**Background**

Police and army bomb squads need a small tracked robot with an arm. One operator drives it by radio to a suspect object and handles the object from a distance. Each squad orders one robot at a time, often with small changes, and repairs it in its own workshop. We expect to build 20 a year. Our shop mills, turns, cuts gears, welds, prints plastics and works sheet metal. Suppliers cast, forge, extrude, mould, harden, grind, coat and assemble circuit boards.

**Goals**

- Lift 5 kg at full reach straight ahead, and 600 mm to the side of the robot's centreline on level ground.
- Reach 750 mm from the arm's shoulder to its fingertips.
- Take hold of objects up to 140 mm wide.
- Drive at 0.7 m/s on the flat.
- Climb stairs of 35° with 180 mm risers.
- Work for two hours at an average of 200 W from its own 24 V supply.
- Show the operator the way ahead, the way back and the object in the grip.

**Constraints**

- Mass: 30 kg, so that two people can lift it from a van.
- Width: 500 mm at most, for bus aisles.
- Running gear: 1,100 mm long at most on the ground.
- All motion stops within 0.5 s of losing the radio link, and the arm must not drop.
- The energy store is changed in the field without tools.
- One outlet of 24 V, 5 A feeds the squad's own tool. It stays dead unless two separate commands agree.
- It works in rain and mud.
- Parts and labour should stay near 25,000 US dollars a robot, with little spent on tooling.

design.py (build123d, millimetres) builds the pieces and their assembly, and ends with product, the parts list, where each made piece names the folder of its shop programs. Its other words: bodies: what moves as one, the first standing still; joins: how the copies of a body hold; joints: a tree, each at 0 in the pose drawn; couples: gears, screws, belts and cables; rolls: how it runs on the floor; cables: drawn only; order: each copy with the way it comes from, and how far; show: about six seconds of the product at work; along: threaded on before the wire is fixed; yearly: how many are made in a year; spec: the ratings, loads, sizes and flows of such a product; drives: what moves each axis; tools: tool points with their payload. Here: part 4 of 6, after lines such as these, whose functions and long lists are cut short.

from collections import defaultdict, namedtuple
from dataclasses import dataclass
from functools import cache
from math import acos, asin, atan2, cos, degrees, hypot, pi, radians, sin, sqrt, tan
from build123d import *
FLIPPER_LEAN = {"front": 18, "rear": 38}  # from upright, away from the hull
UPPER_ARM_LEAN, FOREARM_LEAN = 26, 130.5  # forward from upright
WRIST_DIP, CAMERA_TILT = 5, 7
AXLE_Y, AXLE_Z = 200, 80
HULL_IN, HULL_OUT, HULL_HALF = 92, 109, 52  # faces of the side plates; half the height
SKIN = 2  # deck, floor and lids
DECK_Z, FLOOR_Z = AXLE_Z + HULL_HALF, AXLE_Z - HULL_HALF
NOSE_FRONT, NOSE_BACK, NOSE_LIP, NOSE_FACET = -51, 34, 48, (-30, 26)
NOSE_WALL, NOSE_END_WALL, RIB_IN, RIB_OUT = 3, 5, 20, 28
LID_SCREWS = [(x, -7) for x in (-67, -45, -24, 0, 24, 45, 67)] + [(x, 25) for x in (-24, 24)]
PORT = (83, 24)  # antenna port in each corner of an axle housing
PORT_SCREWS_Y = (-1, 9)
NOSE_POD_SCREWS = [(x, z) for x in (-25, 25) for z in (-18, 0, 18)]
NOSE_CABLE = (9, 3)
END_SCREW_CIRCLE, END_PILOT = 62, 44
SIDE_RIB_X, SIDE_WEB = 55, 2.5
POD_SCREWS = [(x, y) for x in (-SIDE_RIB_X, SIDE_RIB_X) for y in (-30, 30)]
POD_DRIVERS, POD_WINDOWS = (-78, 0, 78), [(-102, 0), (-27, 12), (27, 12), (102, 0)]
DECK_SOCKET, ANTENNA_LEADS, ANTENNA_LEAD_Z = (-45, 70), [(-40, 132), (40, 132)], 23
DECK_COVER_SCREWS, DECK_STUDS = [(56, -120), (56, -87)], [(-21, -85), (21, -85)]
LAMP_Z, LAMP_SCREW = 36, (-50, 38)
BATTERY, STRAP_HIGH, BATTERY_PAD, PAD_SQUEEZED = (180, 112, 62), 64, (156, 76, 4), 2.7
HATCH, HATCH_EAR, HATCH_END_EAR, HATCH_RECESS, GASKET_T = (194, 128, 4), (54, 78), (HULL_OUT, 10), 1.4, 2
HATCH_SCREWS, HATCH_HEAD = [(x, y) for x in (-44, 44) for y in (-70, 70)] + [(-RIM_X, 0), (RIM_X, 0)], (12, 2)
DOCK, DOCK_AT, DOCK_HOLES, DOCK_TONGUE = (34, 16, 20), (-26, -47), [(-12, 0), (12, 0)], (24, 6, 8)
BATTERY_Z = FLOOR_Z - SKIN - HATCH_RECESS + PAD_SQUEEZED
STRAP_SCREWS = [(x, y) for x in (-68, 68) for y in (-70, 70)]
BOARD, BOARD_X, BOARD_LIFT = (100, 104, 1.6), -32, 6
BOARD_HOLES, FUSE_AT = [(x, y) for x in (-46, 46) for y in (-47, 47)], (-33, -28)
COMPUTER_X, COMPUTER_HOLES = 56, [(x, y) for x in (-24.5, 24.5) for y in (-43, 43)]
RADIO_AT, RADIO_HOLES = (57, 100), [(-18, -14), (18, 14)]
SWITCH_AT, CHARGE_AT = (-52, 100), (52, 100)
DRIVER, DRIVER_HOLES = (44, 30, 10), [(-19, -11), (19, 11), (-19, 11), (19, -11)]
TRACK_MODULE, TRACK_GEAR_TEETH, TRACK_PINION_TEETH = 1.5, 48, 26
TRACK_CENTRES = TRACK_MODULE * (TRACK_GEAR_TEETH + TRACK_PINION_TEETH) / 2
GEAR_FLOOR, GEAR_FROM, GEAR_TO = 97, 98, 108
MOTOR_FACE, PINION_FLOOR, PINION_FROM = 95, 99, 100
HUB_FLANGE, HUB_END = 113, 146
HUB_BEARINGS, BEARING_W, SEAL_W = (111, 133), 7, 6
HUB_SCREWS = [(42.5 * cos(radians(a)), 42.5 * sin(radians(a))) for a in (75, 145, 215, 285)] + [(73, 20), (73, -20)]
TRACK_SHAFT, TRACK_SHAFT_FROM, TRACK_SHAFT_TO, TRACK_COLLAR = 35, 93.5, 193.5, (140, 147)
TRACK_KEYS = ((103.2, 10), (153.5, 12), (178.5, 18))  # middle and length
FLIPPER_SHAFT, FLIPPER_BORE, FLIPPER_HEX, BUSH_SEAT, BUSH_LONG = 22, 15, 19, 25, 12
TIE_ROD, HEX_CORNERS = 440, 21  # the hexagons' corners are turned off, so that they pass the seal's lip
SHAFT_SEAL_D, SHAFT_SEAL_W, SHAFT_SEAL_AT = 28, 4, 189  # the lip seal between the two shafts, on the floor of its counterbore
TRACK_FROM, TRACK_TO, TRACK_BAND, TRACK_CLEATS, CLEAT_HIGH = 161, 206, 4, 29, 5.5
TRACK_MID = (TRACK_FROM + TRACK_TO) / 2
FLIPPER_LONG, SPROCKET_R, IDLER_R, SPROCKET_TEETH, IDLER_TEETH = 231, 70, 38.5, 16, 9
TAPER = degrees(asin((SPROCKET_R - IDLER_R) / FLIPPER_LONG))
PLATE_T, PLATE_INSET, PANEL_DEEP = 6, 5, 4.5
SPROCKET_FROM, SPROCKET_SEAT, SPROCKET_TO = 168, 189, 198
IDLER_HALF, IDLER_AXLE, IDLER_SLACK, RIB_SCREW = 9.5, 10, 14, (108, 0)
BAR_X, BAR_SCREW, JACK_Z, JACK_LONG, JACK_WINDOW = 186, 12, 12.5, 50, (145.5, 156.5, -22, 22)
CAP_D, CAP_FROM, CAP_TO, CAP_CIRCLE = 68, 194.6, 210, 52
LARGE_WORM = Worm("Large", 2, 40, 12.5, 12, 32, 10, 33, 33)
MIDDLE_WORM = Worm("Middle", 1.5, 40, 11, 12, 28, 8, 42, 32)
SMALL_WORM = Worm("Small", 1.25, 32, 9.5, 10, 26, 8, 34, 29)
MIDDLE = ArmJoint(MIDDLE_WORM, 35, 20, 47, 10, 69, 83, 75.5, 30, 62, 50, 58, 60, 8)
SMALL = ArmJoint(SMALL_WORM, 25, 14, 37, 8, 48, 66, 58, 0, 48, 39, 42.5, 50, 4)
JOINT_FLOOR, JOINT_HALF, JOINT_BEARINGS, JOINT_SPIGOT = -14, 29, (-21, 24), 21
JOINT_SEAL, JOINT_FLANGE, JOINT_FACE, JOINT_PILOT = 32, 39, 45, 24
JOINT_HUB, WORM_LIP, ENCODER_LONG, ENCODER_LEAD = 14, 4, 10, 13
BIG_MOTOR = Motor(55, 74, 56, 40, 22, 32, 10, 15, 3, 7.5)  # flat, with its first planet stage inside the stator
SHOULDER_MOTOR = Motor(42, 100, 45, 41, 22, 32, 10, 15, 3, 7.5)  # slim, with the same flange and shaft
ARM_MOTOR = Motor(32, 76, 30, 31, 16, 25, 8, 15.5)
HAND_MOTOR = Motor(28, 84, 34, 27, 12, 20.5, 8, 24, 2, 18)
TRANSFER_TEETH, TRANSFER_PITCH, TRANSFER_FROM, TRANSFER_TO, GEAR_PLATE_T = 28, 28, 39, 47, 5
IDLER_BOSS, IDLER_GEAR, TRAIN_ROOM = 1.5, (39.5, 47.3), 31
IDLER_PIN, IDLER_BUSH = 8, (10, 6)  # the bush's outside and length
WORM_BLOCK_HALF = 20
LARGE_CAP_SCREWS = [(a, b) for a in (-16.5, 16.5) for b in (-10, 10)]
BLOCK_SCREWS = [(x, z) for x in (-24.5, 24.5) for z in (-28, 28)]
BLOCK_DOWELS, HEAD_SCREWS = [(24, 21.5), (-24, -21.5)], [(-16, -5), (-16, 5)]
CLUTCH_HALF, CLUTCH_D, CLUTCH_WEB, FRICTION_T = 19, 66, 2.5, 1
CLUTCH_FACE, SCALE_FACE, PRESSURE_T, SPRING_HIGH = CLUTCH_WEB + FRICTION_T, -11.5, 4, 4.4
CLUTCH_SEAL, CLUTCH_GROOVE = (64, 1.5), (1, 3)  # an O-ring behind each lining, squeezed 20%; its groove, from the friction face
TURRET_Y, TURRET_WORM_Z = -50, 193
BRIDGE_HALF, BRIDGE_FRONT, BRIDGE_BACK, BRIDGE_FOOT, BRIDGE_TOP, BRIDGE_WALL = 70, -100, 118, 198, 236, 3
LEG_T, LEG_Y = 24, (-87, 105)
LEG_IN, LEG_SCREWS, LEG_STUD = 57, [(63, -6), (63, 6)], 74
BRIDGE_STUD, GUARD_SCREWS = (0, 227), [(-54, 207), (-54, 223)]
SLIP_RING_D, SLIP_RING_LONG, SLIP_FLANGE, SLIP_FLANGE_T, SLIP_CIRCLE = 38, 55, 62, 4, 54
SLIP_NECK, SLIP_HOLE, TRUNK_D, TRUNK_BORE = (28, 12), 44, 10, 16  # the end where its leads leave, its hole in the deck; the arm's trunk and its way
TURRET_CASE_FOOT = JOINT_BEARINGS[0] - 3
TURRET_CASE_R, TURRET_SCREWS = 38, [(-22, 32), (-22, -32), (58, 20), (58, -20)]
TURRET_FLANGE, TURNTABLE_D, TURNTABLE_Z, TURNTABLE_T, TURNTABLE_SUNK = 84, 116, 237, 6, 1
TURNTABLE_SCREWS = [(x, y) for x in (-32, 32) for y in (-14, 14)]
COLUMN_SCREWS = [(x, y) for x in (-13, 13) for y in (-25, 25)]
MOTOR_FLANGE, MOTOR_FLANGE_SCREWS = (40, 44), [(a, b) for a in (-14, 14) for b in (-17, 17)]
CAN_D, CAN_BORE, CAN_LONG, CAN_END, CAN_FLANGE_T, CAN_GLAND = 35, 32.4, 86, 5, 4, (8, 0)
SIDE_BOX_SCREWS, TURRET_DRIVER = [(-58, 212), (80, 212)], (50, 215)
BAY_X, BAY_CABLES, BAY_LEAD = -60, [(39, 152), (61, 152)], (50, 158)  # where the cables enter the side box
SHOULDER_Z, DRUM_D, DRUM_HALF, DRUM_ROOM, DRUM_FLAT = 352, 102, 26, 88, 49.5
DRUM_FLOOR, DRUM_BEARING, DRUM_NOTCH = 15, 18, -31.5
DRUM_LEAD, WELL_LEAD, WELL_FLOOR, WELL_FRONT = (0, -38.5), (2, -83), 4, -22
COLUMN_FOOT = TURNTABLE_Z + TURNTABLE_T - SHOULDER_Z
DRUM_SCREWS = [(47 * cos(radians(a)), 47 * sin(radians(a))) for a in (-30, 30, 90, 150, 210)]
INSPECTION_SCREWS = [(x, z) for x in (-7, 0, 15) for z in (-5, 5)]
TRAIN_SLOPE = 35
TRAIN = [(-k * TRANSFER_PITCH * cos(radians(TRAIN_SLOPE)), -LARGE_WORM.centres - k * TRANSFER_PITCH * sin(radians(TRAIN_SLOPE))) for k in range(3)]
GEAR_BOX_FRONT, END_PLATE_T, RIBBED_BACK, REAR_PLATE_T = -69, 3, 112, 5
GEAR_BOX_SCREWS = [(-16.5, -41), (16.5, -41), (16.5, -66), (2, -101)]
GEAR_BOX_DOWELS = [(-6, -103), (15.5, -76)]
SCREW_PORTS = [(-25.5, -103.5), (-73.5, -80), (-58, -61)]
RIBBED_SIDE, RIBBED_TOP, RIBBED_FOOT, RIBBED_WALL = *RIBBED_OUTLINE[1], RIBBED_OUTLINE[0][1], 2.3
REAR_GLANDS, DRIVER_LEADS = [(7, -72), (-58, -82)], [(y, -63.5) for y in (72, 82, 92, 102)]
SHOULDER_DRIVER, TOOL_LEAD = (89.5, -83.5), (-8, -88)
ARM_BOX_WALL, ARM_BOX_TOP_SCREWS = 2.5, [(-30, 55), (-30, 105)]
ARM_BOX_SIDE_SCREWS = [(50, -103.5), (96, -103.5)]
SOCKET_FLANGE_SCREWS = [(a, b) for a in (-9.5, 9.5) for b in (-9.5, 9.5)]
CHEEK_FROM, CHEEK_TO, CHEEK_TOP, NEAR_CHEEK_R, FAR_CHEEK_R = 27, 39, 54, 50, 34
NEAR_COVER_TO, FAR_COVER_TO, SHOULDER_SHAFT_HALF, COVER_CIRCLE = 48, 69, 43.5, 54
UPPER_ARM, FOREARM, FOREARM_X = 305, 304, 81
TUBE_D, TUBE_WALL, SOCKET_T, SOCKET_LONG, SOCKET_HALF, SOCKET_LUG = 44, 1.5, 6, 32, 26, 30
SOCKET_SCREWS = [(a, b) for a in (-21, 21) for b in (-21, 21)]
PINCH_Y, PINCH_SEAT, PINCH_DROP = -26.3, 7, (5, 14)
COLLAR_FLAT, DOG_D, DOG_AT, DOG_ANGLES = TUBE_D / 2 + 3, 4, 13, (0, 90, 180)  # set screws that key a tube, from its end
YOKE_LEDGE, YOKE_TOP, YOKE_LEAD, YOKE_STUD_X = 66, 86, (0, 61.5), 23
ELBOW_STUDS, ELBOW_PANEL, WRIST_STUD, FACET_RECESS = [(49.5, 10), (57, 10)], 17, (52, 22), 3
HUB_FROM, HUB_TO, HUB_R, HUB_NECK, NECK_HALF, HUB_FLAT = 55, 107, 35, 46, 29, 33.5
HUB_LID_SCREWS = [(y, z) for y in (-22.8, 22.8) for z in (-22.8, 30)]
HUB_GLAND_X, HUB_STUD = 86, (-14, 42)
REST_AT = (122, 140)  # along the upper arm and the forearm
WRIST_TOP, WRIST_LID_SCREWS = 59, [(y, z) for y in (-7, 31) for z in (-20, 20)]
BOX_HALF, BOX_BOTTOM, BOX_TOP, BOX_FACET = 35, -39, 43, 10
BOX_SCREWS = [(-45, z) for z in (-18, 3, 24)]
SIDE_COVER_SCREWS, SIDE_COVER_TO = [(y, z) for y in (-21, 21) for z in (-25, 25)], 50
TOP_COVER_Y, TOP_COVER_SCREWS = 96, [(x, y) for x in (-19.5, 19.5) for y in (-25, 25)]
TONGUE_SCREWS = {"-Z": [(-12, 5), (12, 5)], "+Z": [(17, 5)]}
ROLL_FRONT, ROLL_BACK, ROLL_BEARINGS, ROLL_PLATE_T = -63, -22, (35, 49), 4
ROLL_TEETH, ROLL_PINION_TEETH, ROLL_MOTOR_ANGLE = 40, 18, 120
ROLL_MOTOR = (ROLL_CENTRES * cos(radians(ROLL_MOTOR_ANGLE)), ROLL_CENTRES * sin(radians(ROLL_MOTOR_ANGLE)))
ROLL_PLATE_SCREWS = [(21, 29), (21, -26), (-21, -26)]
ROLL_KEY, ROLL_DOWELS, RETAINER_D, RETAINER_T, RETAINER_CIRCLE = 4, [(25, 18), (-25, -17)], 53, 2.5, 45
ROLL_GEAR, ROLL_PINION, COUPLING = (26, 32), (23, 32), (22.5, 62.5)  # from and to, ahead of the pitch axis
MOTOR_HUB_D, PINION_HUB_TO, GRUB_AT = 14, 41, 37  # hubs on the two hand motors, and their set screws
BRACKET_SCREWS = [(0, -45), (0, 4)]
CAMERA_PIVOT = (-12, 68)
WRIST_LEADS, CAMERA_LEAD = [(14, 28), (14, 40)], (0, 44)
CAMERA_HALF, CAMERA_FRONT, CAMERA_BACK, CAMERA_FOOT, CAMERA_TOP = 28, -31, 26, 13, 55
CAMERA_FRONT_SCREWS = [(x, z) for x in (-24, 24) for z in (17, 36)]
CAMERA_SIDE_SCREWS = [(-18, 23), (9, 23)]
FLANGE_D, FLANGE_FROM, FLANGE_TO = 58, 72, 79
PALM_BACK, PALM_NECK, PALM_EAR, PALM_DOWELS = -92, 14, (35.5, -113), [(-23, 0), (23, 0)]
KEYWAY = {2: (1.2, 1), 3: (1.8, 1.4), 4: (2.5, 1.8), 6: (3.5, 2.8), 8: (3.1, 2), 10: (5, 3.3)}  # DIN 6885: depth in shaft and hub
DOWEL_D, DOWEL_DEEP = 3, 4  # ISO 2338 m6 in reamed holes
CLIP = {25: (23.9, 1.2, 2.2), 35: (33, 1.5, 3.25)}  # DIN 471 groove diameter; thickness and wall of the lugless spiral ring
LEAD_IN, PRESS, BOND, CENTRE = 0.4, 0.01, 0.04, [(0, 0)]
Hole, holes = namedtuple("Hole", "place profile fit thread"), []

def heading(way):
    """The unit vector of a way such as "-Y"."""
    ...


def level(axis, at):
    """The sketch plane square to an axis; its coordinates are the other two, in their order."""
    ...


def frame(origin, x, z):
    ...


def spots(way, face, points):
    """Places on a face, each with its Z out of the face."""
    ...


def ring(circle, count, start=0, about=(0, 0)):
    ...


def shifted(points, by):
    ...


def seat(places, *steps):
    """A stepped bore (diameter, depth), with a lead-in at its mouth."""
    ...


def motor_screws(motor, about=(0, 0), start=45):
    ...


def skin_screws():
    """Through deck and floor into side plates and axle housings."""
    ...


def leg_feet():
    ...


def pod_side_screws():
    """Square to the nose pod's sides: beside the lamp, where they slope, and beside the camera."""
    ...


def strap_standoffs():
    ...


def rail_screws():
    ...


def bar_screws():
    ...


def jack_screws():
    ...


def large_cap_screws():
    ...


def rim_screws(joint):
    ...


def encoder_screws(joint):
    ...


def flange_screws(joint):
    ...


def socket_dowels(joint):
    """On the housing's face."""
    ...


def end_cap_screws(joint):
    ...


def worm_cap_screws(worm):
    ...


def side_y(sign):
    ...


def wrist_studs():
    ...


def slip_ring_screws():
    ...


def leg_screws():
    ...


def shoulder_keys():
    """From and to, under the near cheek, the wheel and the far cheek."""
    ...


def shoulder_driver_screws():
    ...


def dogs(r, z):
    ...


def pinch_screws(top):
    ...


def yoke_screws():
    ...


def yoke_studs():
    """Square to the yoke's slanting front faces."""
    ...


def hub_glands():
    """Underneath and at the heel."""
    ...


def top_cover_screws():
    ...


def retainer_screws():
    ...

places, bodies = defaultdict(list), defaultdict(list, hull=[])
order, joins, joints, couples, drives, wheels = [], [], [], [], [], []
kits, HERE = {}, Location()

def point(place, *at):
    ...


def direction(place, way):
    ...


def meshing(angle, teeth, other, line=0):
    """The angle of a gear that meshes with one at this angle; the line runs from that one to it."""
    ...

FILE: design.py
class Bench:
    """A sub-assembly being built: its frame, the body that its pieces belong to, and its steps."""

    def __init__(self, place, body, steps=None):
        self.place, self.body, self.steps = place, body, [] if steps is None else steps

    def at(self, place=HERE, body=None):
        """The same list of steps, seen from another frame."""
        return Bench(self.place * place, body or self.body, self.steps)

    def aside(self, place=HERE, body=None):
        return Bench(self.place * place, body or self.body)

    def copy(self, piece, at=HERE, body=None):
        places[piece].append(self.place * at)
        bodies[body or self.body].append(name := f"{piece}-{len(places[piece])}")
        return name

    def step(self, copies, way, travel, **words):
        if not self.steps:
            self.steps.append({"put": copies})
        elif "path" in words or "in_place" in words:
            self.steps.append({"put": copies, **words})
        else:
            self.steps.append({"put": copies, "from": direction(self.place, way), "travel": travel, **words})

    def path(self, *moves):
        return [[round(v * far, 3) for v in direction(self.place, way)] for way, far in moves]

    def put(self, piece, place=HERE, way="+Z", travel=40, body=None, press=None, glue=None, **words):
        name = self.copy(piece, place, body)
        self.step([name], way, travel, **words)
        joins.extend([name, other, how] for how, other in (("press", press), ("glue", glue)) if other)
        return name

    def each(self, piece, way, face, points, travel=20):
        copies = [self.copy(piece, spot) for spot in spots(way, face, points)]
        self.step(copies, way, travel)
        return copies

    def screws(self, piece, way, face, points, extra=4):
        return self.each(piece, way, face, points, float(piece.rpartition("x")[2]) + extra)

    def grommets(self, size, way, face, points, wall):
        pressed(wall, *self.each(f"Grommet {size}", way, face, points, 12))

    def dowels(self, way, face, points, into, piece="Dowel 3x8", sunk=DOWEL_DEEP):
        pressed(into, *self.each(piece, way, face - float(way[0] + "1") * sunk, points))

    def singly(self, piece, places, travel=12):
        """Screws that each go in along their own axis."""
        for place in places:
            self.at(place).put(piece, travel=travel)

    def take(self, name, group, way=None, travel=None, **words):
        self.steps.append({"group": name, "steps": group.steps})
        self.step(["@" + name], way, travel, **words)

    def bearing(self, code, z, way, travel, inner, outer, seat=None):
        """Both rings, standing on z; returns the inner one."""
        rings = [self.copy(f"Bearing {code} {part} ring", Pos(0, 0, z), body) for part, body in (("inner", inner), ("outer", outer))]
        self.step(rings, way, travel)
        joins.extend([[rings[1], seat, "press"]] if seat else [])
        return rings[0]

    def motor(self, piece, at, spin, rotor_body, travel, case_turn=0):
        """A gearmotor, its face at a place and its shaft along that place's Z; it comes from behind."""
        parts = [self.copy(f"{piece} case", at * Rot(0, 0, case_turn)), self.copy(f"{piece} shaft", at * Rot(0, 0, spin), rotor_body)]
        self.at(at).step(parts, "-Z", travel)
        return parts

    def key(self, shaft, size, middle, long, way="+X", travel=10, **words):
        at = Pos(shaft / 2 - KEYWAY[size][0], 0, middle)
        return self.put(f"Key {size}x{long:g}", at, way, travel, **words)

    def keys(self, joint, start, end, *way):
        for turn in (0, 180):
            self.at(Rot(0, 0, turn)).key(joint.shaft, joint.key, (start + end) / 2, end - start, *way)

    def driver(self, at, wall, holes=DRIVER_HOLES[:2], piece="Driver", screw="Button screw M3x8"):
        """A driver on a wall, screwed from the wall's other side."""
        on = self.at(at)
        name = on.put(piece, travel=14)
        on.screws(screw, "-Z", -wall, holes)
        return name


def hinge(name, on, moves, place, span=None, **words):
    joints.append({"name": name, "type": "hinge", "on": on, "moves": moves, "at": point(place), "axis": direction(place, "+Z"), **({"range": span} if span else {}), **words})


def pressed(shaft, *rings):
    joins.extend([name, shaft, "press"] for name in rings)


def worm_place(worm, cap, wheel_angle):
    """In a joint's frame: the worm's axis, and the turn about it that meshes with the wheel."""
    return frame((worm.centres, 0, 0), "-X", side_y(cap)), -cap * worm.teeth * wheel_angle


def worm_stage(along, joint, screw, wheel, ratio):
    """The hinge of a worm about the bench's Z, and its mesh with a joint's wheel."""
    hinge(f"{joint} worm", along.body, f"{joint} worm", along.place)
    couples.append({"follows": f"{joint} worm", "drive": joint, "ratio": ratio, "between": [screw, wheel]})


def train_mesh(bench, name, k, pair):
    """The kth gear of a train turns against the one before it."""
    before, part = ("worm", "idler gear", "motor")[k - 1:k + 1]
    hinge(f"{name} {part}", bench.body, f"{name} {part}", bench.place * Pos(k * TRANSFER_PITCH, 0, LARGE_WORM.drive_end + GEAR_PLATE_T) * Rot(180, 0, 0))
    couples.append({"follows": f"{name} {part}", "drive": f"{name} {before}", "ratio": -1, "between": pair})


def fit_train(bench, name, worm, spin):
    """Three equal gears lead from a motor to a large worm; these are the worm's and the idler. The bench's Z is the worm's axis and X the line of the gears."""
    turn, at = meshing(spin, TRANSFER_TEETH, TRANSFER_TEETH), Pos(TRANSFER_PITCH, 0, 0)
    first = bench.put("Transfer gear", Rot(0, 0, spin), body=f"{name} worm", glue=worm)
    bushed = bench.aside(at * Rot(0, 0, turn), f"{name} idler gear")
    idler = bushed.put("Idler gear")
    bushed.put("Idler bush", Pos(0, 0, (sum(IDLER_GEAR) - IDLER_BUSH[1]) / 2), travel=12, press=idler)
    bench.take(f"{name} idler gear", bushed, "+Z", 40)
    bench.put("Shoulder screw", at * Pos(0, 0, LARGE_WORM.drive_end + GEAR_PLATE_T + IDLER_BOSS))
    train_mesh(bench, name, 1, [idler, first])
    return idler, meshing(turn, TRANSFER_TEETH, TRANSFER_TEETH)


def fit_train_motor(bench, name, piece, idler, turn):
    at = Pos(2 * TRANSFER_PITCH, 0, 0)
    motor = bench.motor(piece, at * Pos(0, 0, LARGE_WORM.drive_end), turn, f"{name} motor", 20)
    bench.screws("Flat screw M3x10", "+Z", LARGE_WORM.drive_end + GEAR_PLATE_T, motor_screws(BIG_MOTOR, (2 * TRANSFER_PITCH, 0)))
    last = bench.put("Transfer gear", at * Rot(0, 0, turn), body=f"{name} motor", glue=motor[1])
    train_mesh(bench, name, 2, [last, idler])
    return motor


def build_axle(end):
    """An axle housing with the clutch and the worm drive of its pair of flippers."""
    pair, lean = f"{end} flippers", FLIPPER_LEAN[end]
    axle = Bench(AXLES[end], "hull")
    housing = axle.put("Axle housing")
    for out, back in (("+X", "-X"), ("-X", "+X")):
        axle.put("Bush", frame(heading(out) * RIB_IN, "+Y", out), press=housing, path=axle.path((back, 13), ("+Y", 75)))
    axle.grommets("3.5x6x3", "+Y", NOSE_FRONT + NOSE_WALL, [NOSE_CABLE], housing)
    kit = frame((0, 0, 0), "+Y", "+X")
    clutch = axle.aside(kit, pair)
    hub = clutch.put("Clutch hub", Rot(0, 0, 90 + lean))
    clutch.put("Flipper encoder ring", Pos(0, 0, SCALE_FACE), "-Z", 15, glue=hub)
    groove = CLUTCH_FACE + sum(CLUTCH_GROOVE) / 2
    clutch.put("Clutch O-ring", Pos(0, 0, -groove))
    clutch.put("Friction disc", Pos(0, 0, -CLUTCH_FACE))
    wheel = clutch.put("Flipper worm wheel")
    clutch.put("Friction disc", Pos(0, 0, CLUTCH_WEB))
    plate = clutch.aside()
    plate.put("Pressure ring", Pos(0, 0, CLUTCH_FACE) * Rot(0, 0, 90 + lean))
    plate.put("Clutch O-ring", Pos(0, 0, groove))
    clutch.take(f"{end} pressure ring", plate, "+Z", 40)
    for piece, z in (("Disc spring", CLUTCH_FACE + PRESSURE_T), ("Ring nut", CLUTCH_FACE + PRESSURE_T + SPRING_HIGH)):
        clutch.put(piece, Pos(0, 0, z) * Rot(0, 0, 90 + lean))
    axle.take(f"{end} clutch", clutch, "+Y", 100)
    hinge(pair, "hull", pair, axle.place * kit)

    block, body, worm = axle.aside(), f"{pair} worm", LARGE_WORM
    seat_ = block.put("Worm block")
    axis, spin = worm_place(worm, -1, 0)
    along = block.at(kit * axis)
    shaft = along.put("Large worm", Rot(0, 0, spin), "+Z", 100, body)
    worm_stage(along, pair, shaft, wheel, worm.teeth)
    pressed(shaft, along.bearing("7201", worm.far_end - worm.width, "+Z", 20, body, "hull", seat_), along.bearing("7201", -worm.drive_end, "-Z", 30, body, "hull", seat_))
    block.put("Large worm cap", frame((0, worm.centres, -worm.far_end), "+X", "-Z"), "-Z")
    block.screws("Cap screw M4x10", "-Z", -worm.far_end - 4, large_cap_screws())
    along.at(Rot(0, 0, spin), body).key(BIG_MOTOR.shaft, 3, -(TRANSFER_FROM + TRANSFER_TO) / 2, 7)
    block.put("Gear plate")
    block.screws("Flat screw M4x12", "+Z", worm.drive_end + GEAR_PLATE_T, large_cap_screws())
    train = frame((0, worm.centres, 0), "+Y", "+Z")
    idler = fit_train(block.at(train), pair, shaft, 180)
    block.put("Flipper encoder head", way="-Y")
    block.screws("Cap screw M2.5x8", "-Y", NOSE_BACK - 4, HEAD_SCREWS, 8)
    axle.dowels("+Y", NOSE_BACK, BLOCK_DOWELS, housing)
    axle.take(f"{end} worm drive", block, "+Y", 60)
    axle.screws("Cap screw M4x16", "+Y", NOSE_BACK + 7, BLOCK_SCREWS)
    motor = fit_train_motor(axle.at(train), pair, "Big motor", *idler)  # last, since it stands in front of those screws
    drives.append({"joint": pair, "by": motor, "rated": 80, "peak": 110, "speed": 25, "brake": True})

    pod = axle.aside()
    bezel = pod.put("Nose pod")
    pod.put("Drive camera", way="+Y", travel=30, glue=bezel)
    pod.put("Lamp", frame((0, NOSE_FRONT - 7, LAMP_Z), "+X", "-Y"), "-Y", glue=bezel)
    pod.singly("Tapping screw 2.9x9.5", pod_side_screws())
    axle.take(f"{end} nose pod", pod, "-Y", 40)
    axle.screws("Button screw M3x12", "-Y", NOSE_FRONT - 6, NOSE_POD_SCREWS)
    return axle


def corner_frame(end, side):
    """Z outward along the axle and X toward the hull's middle; and the flipper's angle in that frame."""
    out = side if end == "front" else -side
    return AXLES[end] * frame((0, 0, 0), "+Y", (out, 0, 0)), out * (90 + FLIPPER_LEAN[end])


def build_side(side):
    """A side plate with its two track motors and three drivers."""
    plate, pinions = Bench(frame((0, 0, AXLE_Z), (0, side, 0), (side, 0, 0)), "hull"), {}
    plate.put("Side plate")
    for end in AXLES:
        name, (place, angle) = f"{end} {SIDES[side]}", corner_frame(end, side)
        corner, spin = Bench(place, "hull", plate.steps), meshing(angle, TRACK_GEAR_TEETH, TRACK_PINION_TEETH)
        motor = corner.motor("Big motor", Pos(TRACK_CENTRES, 0, MOTOR_FACE), spin, f"{name} pinion", 25)
        corner.screws("Flat screw M3x10", "+Z", PINION_FLOOR, motor_screws(BIG_MOTOR, (TRACK_CENTRES, 0)), 16)
        pinions[end] = corner.put("Track pinion", Pos(TRACK_CENTRES, 0, 0) * Rot(0, 0, spin), body=f"{name} pinion", glue=motor[1])
        hinge(f"{name} pinion", "hull", f"{name} pinion", frame(point(place, TRACK_CENTRES, 0, PINION_FROM), "+Y", "+X"))
        drives.append({"joint": f"{name} wheel", "by": motor, "rated": 7.5, "peak": 14, "speed": 570, "brake": True})
    for x in POD_DRIVERS:
        plate.driver(Pos(x, 0, HULL_OUT) * Rot(0, 0, 90), SIDE_WEB, [(a, -b) for a, b in DRIVER_HOLES[:2]])
    return plate, pinions


def build_corner(end, side, pinion):
    """Hub, wheel and flipper."""
    name, (place, angle) = f"{end} {SIDES[side]}", corner_frame(end, side)
    wheel, pair, idler = f"{name} wheel", f"{end} flippers", f"{name} idler"
    corner = Bench(place, "hull", order)
    corner.screws("Flat screw M4x10", "+Z", GEAR_FLOOR, ring(END_SCREW_CIRCLE, 4, 45), 16)

    hub = corner.aside()
    housing = hub.put("Hub housing")
    rings = [hub.bearing("6807", HUB_BEARINGS[0], "-Z", 20, wheel, "hull", housing)]
    spindle = hub.aside(Rot(0, 0, angle), wheel)  # the outer bearing goes onto the shaft first, so that an anvil backs each inner ring
    shaft = spindle.put("Track shaft")
    rings.append(spindle.bearing("6807", HUB_BEARINGS[1], "-Z", 55, wheel, "hull", housing))
    hub.take(f"{name} track shaft", spindle, "+Z", 70)
    hub.put("Seal 40", Pos(0, 0, HUB_END - SEAL_W), travel=60, press=housing)
    turning = hub.at(Rot(0, 0, angle), wheel)
    turning.key(TRACK_SHAFT, 6, *TRACK_KEYS[0])
    gear = turning.put("Track gear", way="-Z")
    turning.put("Circlip 35", Pos(0, 0, GEAR_FROM - CLIP[35][1]), "-Z")
    turning.put("Bush", Pos(0, 0, TRACK_SHAFT_FROM), "-Z", press=shaft)
    turning.put("Plain bush", Pos(0, 0, SHAFT_SEAL_AT - 0.5 - BUSH_LONG), press=shaft)
    corner.take(f"{name} hub", hub, "+Z", 40)
    corner.screws("Flat screw M4x12", "+Z", HUB_FLANGE, HUB_SCREWS)

    turning = corner.at(Rot(0, 0, angle), wheel)
    turning.key(TRACK_SHAFT, 6, *TRACK_KEYS[1])
    shod = turning.aside()
    rim = shod.put("Wheel")
    tyre = shod.put("Tyre", Rot(0, 0, -angle), travel=60, glue=rim)
    turning.take(wheel, shod, "+Z", 100)

    flipper = corner.at(Rot(0, 0, angle), pair)
    inner = flipper.aside()
    plate = inner.put("Inner plate")
    rings.append(inner.bearing("6807", TRACK_FROM, "+Z", 20, wheel, pair, plate))
    flipper.take(f"{name} inner plate", inner, "+Z", 50)
    pressed(shaft, *rings)
    turning.key(TRACK_SHAFT, 6, *TRACK_KEYS[2])
    sprocket = turning.put("Sprocket")
    turning.put("Circlip 35", Pos(0, 0, SPROCKET_SEAT))
    tip = flipper.aside(Pos(FLIPPER_LONG, 0, 0))
    roller = tip.put("Idler", body=idler)
    stub = tip.aside()  # the inner bearing goes onto the axle first, so that an anvil backs each inner ring
    pin = stub.put("Idler axle")
    pressed(pin, stub.bearing("6800", TRACK_MID - IDLER_HALF, "+Z", 35, pair, idler, roller), tip.bearing("6800", TRACK_MID + IDLER_HALF - 5, "+Z", 15, pair, idler, roller))
    tip.take(f"{idler} axle", stub, "-Z", 40)
    tip.put("Idler collar", Pos(0, 0, TRACK_MID + IDLER_HALF))
    flipper.take(idler, tip, "+Z", 50)
    flipper.screws("Button screw M5x12", "-Z", TRACK_FROM, [(FLIPPER_LONG, 0)])
    cord, track = [flipper.put(piece, in_place="wound") for piece in ("Track cord", "Track")]  # one closed loop, laid on while the idler is slid right back
    joins.append([track, cord, "overmould"])
    for side in (1, -1):
        rail = Pos(0, 0, TRACK_MID) * Rot(90 - 90 * side, 0, 0) * Rot(0, 0, -TAPER)
        flipper.put("Guide rail", rail, path=flipper.at(rail).path(("-Y", 4.2), ((0, 0, side), 50)))
    flipper.put("Tension bar")
    flipper.each("Jack screw", "-X", FLIPPER_LONG - 7 - JACK_LONG, jack_screws(), JACK_LONG + 4)
    flipper.put("Outer plate")
    flipper.screws("Button screw M4x45", "+Z", TRACK_TO, rail_screws())
    flipper.screws("Button screw M4x40", "+Z", TRACK_TO - PANEL_DEEP, bar_screws(), 8)
    flipper.screws("Button screw M5x12", "+Z", TRACK_TO, [(FLIPPER_LONG, 0)])
    flipper.screws("Button screw M3x6", "+Z", TRACK_TO, [RIB_SCREW])
    flipper.put("Flipper shaft", travel=230)
    turning.put("Seal 22", Pos(0, 0, SHAFT_SEAL_AT + SHAFT_SEAL_W) * Rot(180, 0, 0), press=shaft)
    flipper.put("Hub cap")
    flipper.screws("Flat screw M5x10", "+Z", CAP_TO, ring(CAP_CIRCLE, 6))

    hinge(wheel, "hull", wheel, frame(point(place, 0, 0, HUB_BEARINGS[1]), "+Y", "+X"))
    hinge(idler, pair, idler, frame(point(flipper.place, FLIPPER_LONG, 0, TRACK_MID), "+Y", "+X"))
    couples.append({"follows": f"{name} pinion", "drive": wheel, "ratio": -TRACK_GEAR_TEETH / TRACK_PINION_TEETH, "between": [pinion, gear]})
    couples.append({"follows": idler, "drive": wheel, "between": [roller, sprocket], "belt": track})
    wheels.append([wheel, tyre])


def build_hull():
    hull, top = Bench(HERE, "hull", order), DECK_Z + SKIN
    deck = hull.put("Deck", Pos(0, 0, DECK_Z))
    hull.grommets("3x6x2", "+Z", top, ANTENNA_LEADS, deck)
    hull.grommets(f"{SLIP_RING_D - 1}x{SLIP_HOLE}x{SKIN}", "+Z", top, [(0, TURRET_Y)], deck)
    hull.put("Deck cover", Pos(0, 0, top))
    hull.screws("Button screw M3x5", "+Z", top + SKIN, DECK_COVER_SCREWS, 16)
    hull.screws("Button screw M3x5", "+Z", top, DECK_STUDS)
    for piece, at, nut in (("Deck socket", [DECK_SOCKET], "Nut M20"), ("Main switch", [SWITCH_AT], "Nut M16"), ("Charge socket", [CHARGE_AT], "Nut M16")):
        hull.each(piece, "+Z", top, at, 45)
        hull.each(nut, "-Z", DECK_Z, at, 45)
    for end in AXLES:
        hull.take(f"{end} axle", build_axle(end), "-Z", 130)
    for side in SIDES:
        plate, pinions = build_side(side)
        hull.take(f"{SIDES[side]} side", plate, (side, 0, 0), 110)
        for end in AXLES:
            build_corner(end, side, pinions[end])
        plate = Bench(plate.place, "hull", order)
        plate.put("Side pod")
        plate.screws("Cap screw M3x10", "+Z", HULL_OUT + 4, POD_SCREWS, 30)
    hull.screws("Button screw M3x6", "+Z", top, skin_screws())
    for end in AXLES:
        pair = Bench(AXLES[end], f"{end} flippers", order)
        pair.put("Tie rod", frame((TIE_ROD / 2, 0, 0), "+Y", "+X"), "+X", TIE_ROD + 10)
        for way, side in (("+X", 1), ("-X", -1)):
            pair.each("Hub washer", way, side * CAP_TO, CENTRE)
            pair.each("Lock nut M6", way, side * (CAP_TO + 3), CENTRE)
        axle, top = Bench(AXLES[end], "hull", order), HULL_HALF + SKIN
        axle.put("Nose lid", Pos(0, 0, HULL_HALF))
        axle.screws("Button screw M3x6", "+Z", top, LID_SCREWS)
        for side in SIDES:
            port = axle.at(Pos(side * PORT[0], 0, top))
            port.put("Port plate" if end == "front" else "Antenna base")
            port.screws(*(("Button screw M3x8", "+Z", SKIN) if end == "front" else ("Cap screw M3x14", "+Z", 8)), [(0, y) for y in PORT_SCREWS_Y])
            if end == "rear":
                port.put("Antenna", Pos(0, PORT[1], 36))


def build_floor():
    """The floor carries fuses, computer and radio, and comes out with all else in place. The battery goes in through it."""
    floor, under = Bench(HERE, "hull"), FLOOR_Z - SKIN
    pressed(floor.put("Floor", Pos(0, 0, under)), *floor.each("Clinch nut", "-Z", under, STRAP_SCREWS), *floor.each("Clinch nut", "+Z", FLOOR_Z, HATCH_SCREWS))
    floor.put("Radio", Pos(*RADIO_AT, FLOOR_Z))
    floor.screws("Button screw M3x8", "-Z", under, shifted(RADIO_HOLES, RADIO_AT))
    tray = floor.aside(Pos(0, 0, FLOOR_Z))
    strap, top = tray.put("Battery strap"), STRAP_HIGH + SKIN + BOARD_LIFT
    pressed(strap, *tray.each("Standoff", "+Z", STRAP_HIGH, strap_standoffs()))
    tray.put("Battery pad", Pos(0, 0, STRAP_HIGH - BATTERY_PAD[2]), "-Z", 70, glue=strap)
    tray.put("Battery dock", Pos(*DOCK_AT, STRAP_HIGH), "-Z", 70)
    tray.screws("Button screw M3x8", "+Z", STRAP_HIGH + SKIN, shifted(DOCK_HOLES, DOCK_AT))
    tray.put("Power board", Pos(BOARD_X, 0, top))
    tray.screws("Button screw M3x6", "+Z", top + BOARD[2], shifted(BOARD_HOLES, (BOARD_X, 0)))
    tray.put("Computer", Pos(COMPUTER_X, 0, top))
    tray.screws("Button screw M3x8", "+Z", top + 3, shifted(COMPUTER_HOLES, (COMPUTER_X, 0)), 20)
    floor.take("electronics", tray, "+Z", 80)
    floor.screws("Button screw M4x6", "+Z", FLOOR_Z + SKIN, STRAP_SCREWS)
    hull = Bench(HERE, "hull", order)
    hull.take("floor", floor, "-Z", 140)
    hull.screws("Button screw M3x6", "-Z", under, skin_screws())
    hull.put("Battery", Pos(0, 0, BATTERY_Z), "-Z", 90)
    hatch = hull.aside(Pos(0, 0, under - HATCH[2]))
    plate = hatch.put("Battery hatch")
    for piece in ("Hatch gasket", "Battery pad"):
        hatch.put(piece, Pos(0, 0, HATCH[2] - HATCH_RECESS), glue=plate)
    hull.take("hatch", hatch, "-Z", 30)
    hull.each("Hatch screw", "-Z", under - HATCH[2] + HATCH_HEAD[1], HATCH_SCREWS)


def fit_encoder(bench, joint, face, moving, piece, angle):
    """The encoder's board on a cover's inner face, then the shaft with the encoder's rotor; returns the shaft."""
    size = joint.worm.name
    bench.put(f"{size} encoder board", Pos(0, 0, face), "-Z")
    bench.screws("Cap screw M2.5x6", "-Z", face - 2, encoder_screws(joint))
    turning = bench.at(Rot(0, 0, angle), moving)
    shaft = turning.put(piece, travel=100)
    turning.put(f"{size} encoder rotor", Pos(0, 0, face - 7), "-Z", 70, glue=shaft)
    return shaft

def fit_arm_motor(bench, name, face, spin, mount, rating):
    """A joint's motor on its socket, or on its flange and in its can; returns the socket or flange."""
    group, on = bench.aside(face), bench.at(face)
    holder = group.put(mount)
    motor = group.motor("Arm motor", Pos(0, 0, SOCKET_T) * Rot(180, 0, 0), spin, f"{name} worm", 40, 45)
    group.screws("Flat screw M3x12", "-Z", 0, motor_screws(ARM_MOTOR, start=0))
    if mount == "Socket":
        on.take(f"{name} motor", group, "+Z", 20)
        on.screws("Cap screw M4x12", "+Z", SOCKET_T, SOCKET_SCREWS)
    else:
        group.put("Motor can", Pos(0, 0, SOCKET_T), travel=CAN_LONG)
        group.each("Gland", "+Z", SOCKET_T + CAN_LONG, [CAN_GLAND])
        on.take(f"{name} motor", group, path=on.path(("+Z", 20), ("+Y", 70)))
        on.screws("Cap screw M4x16", "+Z", SOCKET_T + CAN_FLANGE_T, MOTOR_FLANGE_SCREWS, CAN_LONG)
    drives.append({"joint": name, "by": motor, "brake": True, **rating})
    return holder


def build_joint(name, joint, kit, cap, angle, fixed, moving, turn, rating):
    """Housing, worm, motor, and output shaft with its wheel; returns the bench, the motor's holder and its place."""
    worm, size, body, turret = joint.worm, joint.worm.name, f"{name} worm", name == "turret"
    code, worm_code = {35: "6807", 25: "6805"}[joint.shaft], {12: "7001", 10: "7000"}[worm.journal]
    bench = Bench(kit, fixed)
    case = bench.put("Turret case" if turret else f"{name.title()} housing")
    if turret:
        bench.grommets("2x4x3", "-X", -TURRET_CASE_R, [(0, ENCODER_LEAD)], case)
    axis, spin = worm_place(worm, cap, angle)
    along = bench.at(axis)

    def far_bearing():
        return along.bearing(worm_code, worm.far_end - worm.width, "+Z", 30, body, fixed, case)

    def drive_bearing():
        return along.bearing(worm_code, -worm.drive_end, *(("-Z", 30) if turret else ("+Z", 95)), body, fixed, case)

    # The throated wheel goes in first, and the worm is then screwed through it: the turret's from the motor's side.
    first, second = (far_bearing, drive_bearing) if turret else (drive_bearing, far_bearing)
    race = first()
    rings = [bench.bearing(code, JOINT_BEARINGS[0], "+Z", 60, moving, fixed, case)]

    output = bench.aside()
    if turret:
        bridge = output.at(kit.inverse() * TURRET)
        cover = bridge.put("Bridge")
        bridge.driver(frame((-BRIDGE_HALF, *TURRET_DRIVER), "+Y", "-X"), BRIDGE_WALL, [(a, -b) for a, b in DRIVER_HOLES[:2]])
    else:
        cover = output.put(f"{size} sleeve")
    rings.append(output.bearing(code, JOINT_BEARINGS[1], "-Z", 50, moving, fixed, cover))
    output.put(f"Seal {joint.shaft + 5}", Pos(0, 0, JOINT_SEAL), press=cover)
    shaft = fit_encoder(output, joint, JOINT_SPIGOT, moving, "Turret shaft" if turret else f"{size} shaft", angle)
    turning, half = output.at(Rot(0, 0, angle), moving), JOINT_HUB / 2
    turning.put(f"{size} spacer", Pos(0, 0, half), "-Z", 50)
    turning.keys(joint, -half, half)
    wheel = turning.put(f"{size} worm wheel", way="-Z", travel=50)
    turning.put(f"{size} spacer", Pos(0, 0, -2 * half), "-Z")
    bench.take(f"{name} shaft", output, "+Z", 70)
    pressed(shaft, *rings)
    bench.put(f"Circlip {joint.shaft}", Pos(0, 0, JOINT_BEARINGS[0] - CLIP[joint.shaft][1]), "-Z", body=moving)
    if turret:
        bench.screws("Cap screw M4x30", "-Z", JOINT_HALF - 25, TURRET_SCREWS, 35)
    else:
        bench.screws("Cap screw M3x12", "+Z", JOINT_HALF + 6, rim_screws(joint), 14)
        bench.put(f"{size} end cap", frame((0, 0, -JOINT_HALF), "+X", "-Z"), "-Z")
        bench.screws("Cap screw M3x8", "-Z", -JOINT_HALF - 3, end_cap_screws(joint))
    screw = along.put(f"{size} worm", Rot(0, 0, spin), "-Z" if turret else "+Z", 100, body, lead=worm.lead, at=point(along.place))
    pressed(screw, race, second())
    way_in = {"path": bench.path((side_y(cap), 15), ("-Z", 80))} if turret else {}  # from below, inside the bridge
    along.put(f"{size} worm cap", Pos(0, 0, worm.far_end + WORM_LIP), **way_in)  # last, so that an anvil reaches the worm and its bearing
    along.screws("Button screw M3x8", "+Z", worm.far_end + WORM_LIP + 3, worm_cap_screws(worm))
    if not turret:
        bench.dowels(side_y(-cap), -cap * (worm.drive_end + WORM_LIP), socket_dowels(joint), case)
    face = axis * Pos(0, 0, -worm.drive_end - WORM_LIP) * Rot(180, 0, 0) * Rot(0, 0, turn)
    holder = fit_arm_motor(bench, name, face, spin + turn, "Motor flange" if turret else "Socket", rating)
    worm_stage(along, name, screw, wheel, -cap * worm.teeth)
    kits[name] = kit
    return bench, holder, kit * face


def pinch(bench, floor, top):
    bench.screws("Cap screw M3x16", "-X", -PINCH_SEAT, pinch_screws(top), 10)
    bench.singly("Set screw", dogs(TUBE_D / 2 + 3.55, floor + DOG_AT), 8)


def build_turret():
    kit = TURRET * frame((0, 0, TURRET_WORM_Z), "-X", "+Z")
    bench, *_ = build_joint("turret", MIDDLE, kit, 1, 180, "hull", "turret", 0, {"rated": 25, "peak": 60, "speed": 30})
    hinge("turret", "hull", "turret", kit, [-170, 170])
    under = bench.at(Pos(0, 0, TURRET_CASE_FOOT))
    under.step([under.copy("Slip ring stator"), rotor := under.copy("Slip ring rotor", body="turret")], "-Z", 30)
    pressed("Turret shaft-1", rotor)
    under.screws("Cap screw M3x10", "-Z", -SLIP_FLANGE_T, slip_ring_screws(), SLIP_RING_LONG)
    bridge = Bench(TURRET, "hull", bench.steps)
    for side in SIDES:
        for y in LEG_Y:
            bridge.put("Leg", Pos(0, y, 0) * Rot(0, 0, 90 - 90 * side), "-Z")
    bridge.screws("Cap screw M4x30", "+Z", BRIDGE_FOOT + 20, leg_screws(), 24)
    bridge.screws("Button screw M3x6", "+Z", BRIDGE_FOOT, [(side * LEG_STUD, y) for side in SIDES for y in LEG_Y])
    bridge.screws("Button screw M3x5", "-Y", BRIDGE_FRONT + 4, [BRIDGE_STUD])
    bridge.put("Corner guard", way="-Y")
    bridge.screws("Cap screw M3x10", "-Y", BRIDGE_FRONT - 4, GUARD_SCREWS, 10)
    box = bridge.aside()
    wall = box.put("Side box")
    box.grommets("5x8x2.5", "+X", BAY_X, BAY_CABLES, wall)
    box.grommets("2x4x3", "+X", BAY_X, [BAY_LEAD], wall)
    bridge.take("side box", box, "-X", 40)
    bridge.screws("Cap screw M3x8", "-X", -BRIDGE_HALF - 5, SIDE_BOX_SCREWS, 20)
    hull = Bench(HERE, "hull", order)
    hull.take("bridge", bridge, "+Z", 250)
    hull.screws("Cap screw M6x25", "+Z", DECK_Z + SKIN + 14, leg_feet(), 20)
    hull.put("Deck plug", Pos(*DECK_SOCKET, DECK_Z + SKIN + 3), path=hull.path(("+Z", 14), ("+Y", 70)))


def build_shoulder():
    arm, worm, body = "upper arm", LARGE_WORM, "shoulder worm"
    column, kit = Bench(SHOULDER, "turret"), frame((0, 0, 0), "-Z", "+X")
    bench, angle = column.at(kit), 180 + UPPER_ARM_LEAN
    housing = column.put("Shoulder housing")
    column.grommets("12x16x6", "-Z", COLUMN_FOOT, CENTRE, housing)
    column.grommets("2x4x3", "+X", WORM_BLOCK_HALF, [WELL_LEAD], housing)
    rings = [bench.bearing("6807", -DRUM_BEARING - BEARING_W, "+Z", 60, arm, "turret", housing)]
    output = column.aside(frame((0, 0, 0), "+Y", "+X"))
    cover = output.put("Drum cover")
    output.grommets("2x4x3", "+Z", DRUM_HALF, [DRUM_LEAD], cover)
    rings.append(output.bearing("6807", DRUM_BEARING, "-Z", 30, arm, "turret", cover))
    shaft = fit_encoder(output, MIDDLE, DRUM_FLOOR, arm, "Shoulder shaft", angle - 90)
    turning = output.at(Rot(0, 0, angle - 90), arm)
    turning.keys(MIDDLE, *shoulder_keys()[1])
    wheel = turning.put("Shoulder worm wheel", way="-Z", travel=70)
    turning.put("Middle spacer", Pos(0, 0, -DRUM_BEARING), "-Z")
    column.take("shoulder shaft", output, "+X", 80)
    pressed(shaft, *rings)
    column.screws("Cap screw M3x10", "+X", DRUM_HALF - 3, DRUM_SCREWS)
    axis, spin = worm_place(worm, 1, angle)
    along = bench.at(axis)
    screw = along.put("Large worm", Rot(0, 0, spin), "+Z", 100, body, lead=worm.lead, at=point(along.place))
    worm_stage(along, "shoulder", screw, wheel, -worm.teeth)
    pressed(screw, along.bearing("7201", worm.far_end - worm.width, "+Z", 30, body, "turret", housing), along.bearing("7201", -worm.drive_end, "-Z", 40, body, "turret", housing))
    column.put("Large worm cap", frame((0, worm.far_end, -worm.centres), "+X", "+Y"), "+Y")
    column.screws("Cap screw M4x10", "+Y", worm.far_end + 4, shifted(LARGE_CAP_SCREWS, TRAIN[0]))
    along.at(Rot(0, 0, spin), body).key(BIG_MOTOR.shaft, 3, -(TRANSFER_FROM + TRANSFER_TO) / 2, 7, path=along.at(Rot(0, 0, spin)).path(("+X", 3), ("-Z", 30)))
    column.put("Inspection plate", Location(level("Y", -DRUM_FLAT)), "-Y")
    column.screws("Button screw M3x6", "-Y", -DRUM_FLAT - SKIN, INSPECTION_SCREWS)
    column.put("Turntable", Pos(0, 0, COLUMN_FOOT - TURNTABLE_T), "-Z")
    column.screws("Flat screw M5x16", "-Z", COLUMN_FOOT - TURNTABLE_T, COLUMN_SCREWS)

    turret = Bench(SHOULDER, "turret", order)
    turret.take("shoulder", column, "+Z", 200)
    turret.screws("Flat screw M5x10", "+Z", COLUMN_FOOT - TURNTABLE_SUNK, TURNTABLE_SCREWS)
    turret.dowels("-Y", -worm.far_end, GEAR_BOX_DOWELS, housing)
    pressed(turret.put("Gear box", way="-Y"), *turret.each("Grommet 3.5x6x3", "-Y", -worm.drive_end - GEAR_PLATE_T, [TOOL_LEAD], 40))
    train = turret.at(frame((0, 0, -worm.centres), (-cos(radians(TRAIN_SLOPE)), 0, -sin(radians(TRAIN_SLOPE))), "-Y"))
    motor = fit_train_motor(train, "shoulder", "Shoulder motor", *fit_train(train, "shoulder", screw, 90 - spin - 180 - TRAIN_SLOPE))
    drives.append({"joint": "shoulder", "by": motor, "rated": 80, "peak": 150, "speed": 20, "brake": True})
    hinge("shoulder", "turret", arm, SHOULDER * kit, [-90 - UPPER_ARM_LEAN, 90 - UPPER_ARM_LEAN])
    ribbed = turret.aside()
    ribbed.grommets("3x6x3", "+X", RIBBED_SIDE, DRIVER_LEADS, ribbed.put("Ribbed housing"))
    ribbed.put("Twin driver", frame((RIBBED_SIDE - RIBBED_WALL, *SHOULDER_DRIVER), "+Y", "-X"), "+Y", 60)
    ribbed.put("Junction block", frame((RIBBED_SIDE, *SHOULDER_DRIVER), "+Y", "+X"), "+X")
    ribbed.screws("Cap screw M3x10", "+X", RIBBED_SIDE + 3, shoulder_driver_screws(), 20)
    back = RIBBED_BACK + REAR_PLATE_T
    ribbed.put("Rear plate", Location(level("Y", back)), "+Y")
    ribbed.screws("Button screw M4x12", "+Y", back, SCREW_PORTS)
    ribbed.each("Gland", "+Y", back, REAR_GLANDS)
    turret.take("ribbed housing", ribbed, path=turret.path(("+Y", SHOULDER_MOTOR.long + 2), ("+Z", 170)))
    face = GEAR_BOX_FRONT - END_PLATE_T
    turret.put("End plate", Location(level("Y", GEAR_BOX_FRONT)), "-Y")
    turret.screws("Button screw M4x45", "-Y", face, GEAR_BOX_SCREWS + SCREW_PORTS)
    turret.each("Tool socket", "-Y", face, [TRAIN[2]])
    turret.screws("Button screw M3x5", "-Y", face - 1.5, shifted(SOCKET_FLANGE_SCREWS, TRAIN[2]))
    turret.put("Arm box", way="+X", travel=60)
    turret.screws("Cap screw M3x10", "+X", RIBBED_SIDE + 4, ARM_BOX_SIDE_SCREWS, 40)
    turret.screws("Button screw M3x6", "+Z", RIBBED_TOP + ARM_BOX_WALL, ARM_BOX_TOP_SCREWS)

    upper = Bench(UPPER, arm, order)
    for way, side, key in (("-X", "Near", shoulder_keys()[0]), ("+X", "Far", shoulder_keys()[2])):
        upper.at(frame((0, 0, 0), "+Z", "+X")).keys(MIDDLE, *key, way.replace("X", "Z"), 30)
        cheek = upper.at(frame((0, 0, 0), "+Z", way))
        cheek.put(f"{side} cheek")
        cheek.put("Circlip 35", Pos(0, 0, CHEEK_TO))
        cheek.put(f"{side} cheek cover")
        cheek.screws("Cap screw M3x10", "+Z", CHEEK_TO + 4, ring(COVER_CIRCLE, 3), 30)
    yoke = upper.put("Yoke")
    upper.grommets("5.5x8x6", "+Y", SOCKET_HALF, [YOKE_LEAD], yoke)
    upper.screws("Flat screw M5x16", "+Z", CHEEK_TOP + SOCKET_T, yoke_screws())
    upper.singly("Cap screw M2.5x5", yoke_studs())
    tube = upper.put("Upper tube", Pos(0, 0, YOKE_LEDGE), glue=yoke)
    pinch(upper, YOKE_LEDGE, YOKE_TOP)
    upper.put("Tube rest", Pos(0, 0, REST_AT[0]), "+Y", glue=tube)
    return tube


def build_arm(tube):
    """Elbow, forearm and wrist pitch. Each tube is bonded at its root and keyed and pinched at its far end, where a joint comes off with its motor."""
    upper, fore = Bench(UPPER, "upper arm", order), Bench(FORE, "forearm", order)
    kit, bend = UPPER * frame((0, -MIDDLE_WORM.centres, UPPER_ARM), "+Y", "+X"), FOREARM_LEAN - UPPER_ARM_LEAN
    bench, socket, face = build_joint("elbow", MIDDLE, kit, 1, bend, "upper arm", "forearm", 90, {"rated": 45, "peak": 90, "speed": 25})
    joins.append([tube, socket, "clamp"])
    bench.screws("Cap screw M3x4", "-Z", -ELBOW_PANEL, ELBOW_STUDS, 14)
    upper.take("elbow", bench, "+Z", 90)
    pinch(Bench(face, "upper arm", order), SOCKET_T, SOCKET_LONG)
    hinge("elbow", "upper arm", "forearm", kit, [-10 - bend, 170 - bend])

    hub = fore.aside()
    hub.put("Forearm hub")
    hub.screws("Cap screw M2.5x5", "-X", HUB_FROM, [HUB_STUD], 14)
    fore.take("forearm hub", hub, "+X", 40)
    fore.screws("Cap screw M4x10", "+X", JOINT_FACE + 5, flange_screws(MIDDLE), 60)
    fore.singly("Gland", hub_glands(), 20)
    lid = fore.aside(Location(level("X", HUB_TO)))
    lid.put("Hub lid")
    lid.driver(Rot(180, 0, 0), SKIN, [(a, -b) for a, b in DRIVER_HOLES[:2]], "Top-entry driver")
    fore.take("hub lid", lid, "+X", 30)
    fore.screws("Cap screw M2.5x8", "+X", HUB_TO + SKIN, HUB_LID_SCREWS)
    root = fore.at(Pos(FOREARM_X, 0, HUB_NECK) * Rot(0, 0, 180))
    socket = root.put("Socket")
    root.screws("Cap screw M4x12", "+Z", SOCKET_T, SOCKET_SCREWS)
    pressed(socket, *root.each("Grommet 12x16x6", "+Z", SOCKET_T, CENTRE, 35))
    tube = root.put("Forearm tube", Pos(0, 0, SOCKET_T), glue=socket)
    pinch(root, SOCKET_T, SOCKET_LONG)
    fore.put("Tube rest", Pos(FOREARM_X, 0, REST_AT[1]) * Rot(0, 0, -45), (1, 1, 0), glue=tube)

    kit, bend = FORE * frame((FOREARM_X, -SMALL_WORM.centres, FOREARM), "+Y", "-X"), FOREARM_LEAN - WRIST_DIP
    bench, socket, face = build_joint("wrist", SMALL, kit, -1, bend, "forearm", "wrist", -90, {"rated": 18, "peak": 45, "speed": 30})
    joins.append([tube, socket, "clamp"])
    bench.put("Wrist lid", Location(level("X", WRIST_TOP)), "+X")
    bench.screws("Cap screw M2.5x5", "+X", WRIST_TOP + SKIN, WRIST_LID_SCREWS)
    bench.singly("Cap screw M2.5x5", wrist_studs())
    fore.take("wrist pitch", bench, "+Z", 90)
    pinch(Bench(face, "forearm", order), SOCKET_T, SOCKET_LONG)
    straight = bend - 90
    hinge("wrist", "forearm", "wrist", kit, [-100 - straight, 100 - straight])


def build_wrist():
    wrist, ahead = Bench(WRIST, "wrist", order), Location(Plane.XZ)
    wrist.put("Wrist case", way="-X")
    wrist.screws("Flat screw M4x10", "-X", BOX_HALF - 5, flange_screws(SMALL))

    unit = wrist.aside()
    housing, axis = unit.put("Roll housing"), unit.at(ahead)
    rings = [axis.bearing("6805", ROLL_BEARINGS[1], "-Z", 45, "gripper", "wrist", housing)]
    axis.put("Seal 30", Pos(0, 0, -ROLL_FRONT - SEAL_W), press=housing)
    turning = axis.at(body="gripper")
    shaft = turning.put("Roll shaft", travel=60)  # ahead of the rear bearing, so that an anvil backs the front one
    axis.put("Roll spacer", Pos(0, 0, ROLL_BEARINGS[0] + BEARING_W), "-Z")
    rings.append(axis.bearing("6805", ROLL_BEARINGS[0], "-Z", 30, "gripper", "wrist", housing))
    axis.put("Roll retainer", Pos(0, 0, ROLL_BEARINGS[0] - RETAINER_T), "-Z")
    axis.screws("Flat screw M3x8", "-Z", ROLL_BEARINGS[0] - RETAINER_T, retainer_screws(), 12)
    pressed(shaft, *rings)
    turning.dowels("+Z", FLANGE_TO, PALM_DOWELS, shaft, "Dowel 4x14", 6)
    turning.key(SMALL.shaft, ROLL_KEY, ROLL_GEAR[0] + 4.5, 8, path=turning.path(("+X", 2.6), ("-Z", 30)))
    gear = turning.put("Roll gear", way="-Z")
    turning.put("Circlip 25", Pos(0, 0, ROLL_GEAR[0] - CLIP[25][1]), "-Z")
    face, spin = -ROLL_BACK - ROLL_PLATE_T, meshing(0, ROLL_TEETH, ROLL_PINION_TEETH, ROLL_MOTOR_ANGLE)
    motors = axis.aside()
    motors.put("Roll plate", Pos(0, 0, face))
    grip = motors.motor("Grip motor", Pos(0, 0, face), 0, "grip worm", 20, ROLL_MOTOR_ANGLE)
    roll = motors.motor("Roll motor", Pos(*ROLL_MOTOR, face), spin, "roll pinion", 20, ROLL_MOTOR_ANGLE - 30)
    motors.screws("Flat screw M3x8", "+Z", -ROLL_BACK, motor_screws(HAND_MOTOR, start=ROLL_MOTOR_ANGLE + 45) + motor_screws(HAND_MOTOR, ROLL_MOTOR, ROLL_MOTOR_ANGLE + 15))

    def fit_hub(piece, place, body, shaft):
        hub = motors.at(place, body)
        name = hub.put(piece, glue=shaft)
        hub.screws("Grub screw M3x3", "-Y", BOND / 2 - MOTOR_HUB_D / 2, [(0, GRUB_AT)])
        return name

    pinion = fit_hub("Roll pinion", Pos(*ROLL_MOTOR, 0) * Rot(0, 0, spin), "roll pinion", roll[1])
    fit_hub("Grip coupling", HERE, "grip worm", grip[1])
    unit.dowels("+Y", ROLL_BACK, ROLL_DOWELS, housing)
    unit.take("hand motors", motors, "+Y", 45)
    unit.screws("Cap screw M3x10", "+Y", ROLL_BACK + ROLL_PLATE_T, ROLL_PLATE_SCREWS)
    wrist.take("roll unit", unit, "-Y", 135)
    wrist.screws("Cap screw M3x10", "-X", -BOX_HALF, BOX_SCREWS)
    hinge("wrist roll", "wrist", "gripper", axis.place * Pos(0, 0, ROLL_BEARINGS[1]))
    hinge("roll pinion", "wrist", "roll pinion", axis.place * Pos(*ROLL_MOTOR, ROLL_GEAR[0]))
    couples.append({"follows": "roll pinion", "drive": "wrist roll", "ratio": -ROLL_TEETH / ROLL_PINION_TEETH, "between": [pinion, gear]})
    drives.append({"joint": "wrist roll", "by": roll, "rated": 8, "peak": 12, "speed": 60, "brake": True})
    # One worm drives both fingers, and the drive's torques are those of the two together.
    drives.append({"joint": "left finger", "by": grip, "rated": 30, "peak": 40, "speed": 9, "brake": True, "with": "wrist roll"})

    wrist.grommets("5.5x8x2.5", "+Z", BOX_TOP - 0.5, WRIST_LEADS, wrist.put("Wrist cover", way="+Y", travel=70))
    for way, face in (("+Z", BOX_TOP), ("-Z", BOX_BOTTOM)):
        wrist.screws("Tapping screw 2.9x9.5", way, face, TONGUE_SCREWS[way])
    top, high = wrist.aside(Pos(0, TOP_COVER_Y, BOX_TOP - 0.5)), SIDE_COVER_TO - BOX_HALF
    top.put("Top cover")
    top.driver(Rot(180, 0, 90), 4, DRIVER_HOLES, "Top-entry driver", "Cap screw M3x10")
    wrist.take("top cover", top, "+Z", 20)
    wrist.screws("Tapping screw 2.9x9.5", "+Z", BOX_TOP + 2, top_cover_screws())
    side = wrist.aside(frame((-BOX_HALF, 0, 0), "-Y", "-X"))
    side.put("Side cover")
    side.driver(Pos(0, 0, high - 3) * Rot(180, 0, 90), 3, DRIVER_HOLES, "Top-entry driver")
    wrist.take("side cover", side, "-X", 20)
    wrist.screws("Cap screw M3x16", "-X", 3 - SIDE_COVER_TO, SIDE_COVER_SCREWS)

    bracket = wrist.put("Camera bracket")
    wrist.screws("Cap screw M3x16", "+Z", BOX_TOP + 6, BRACKET_SCREWS[:1], 25)
    wrist.screws("Cap screw M3x10", "+Z", BOX_TOP + 6, BRACKET_SCREWS[1:], 25)
    camera = Bench(CAMERA, "camera")
    case = camera.put("Camera case")
    camera.grommets("5.5x8x2.5", "+Y", CAMERA_BACK, [CAMERA_LEAD], case)
    camera.put("Wrist camera", way="-Y", travel=60)
    for way, sign in (("+X", 1), ("-X", -1)):
        camera.screws("Button screw M3x12", way, sign * (CAMERA_HALF - 1.5), CAMERA_SIDE_SCREWS)
    front = camera.aside(Location(level("Y", CAMERA_FRONT)))
    front.put("Camera window", Pos(0, 35, 0), "-Z", glue=front.put("Camera front"))
    camera.take("camera front", front, "-Y", 20)
    camera.screws("Tapping screw 2.9x9.5", "-Y", CAMERA_FRONT - 3, CAMERA_FRONT_SCREWS)
    camera.put("Camera hood", glue=case)
    wrist.take("camera", camera, "+Z", 30)
    wrist.screws("Cap screw M4x30", "-X", -10, [CAMERA_PIVOT])
    wrist.each("Lock nut M4", "+X", 12, [CAMERA_PIVOT], 12)
    hinge("camera tilt", "wrist", "camera", CAMERA * frame((0, 0, 0), "+Y", "+X"), [-45, 33], holds_by=[bracket, case])
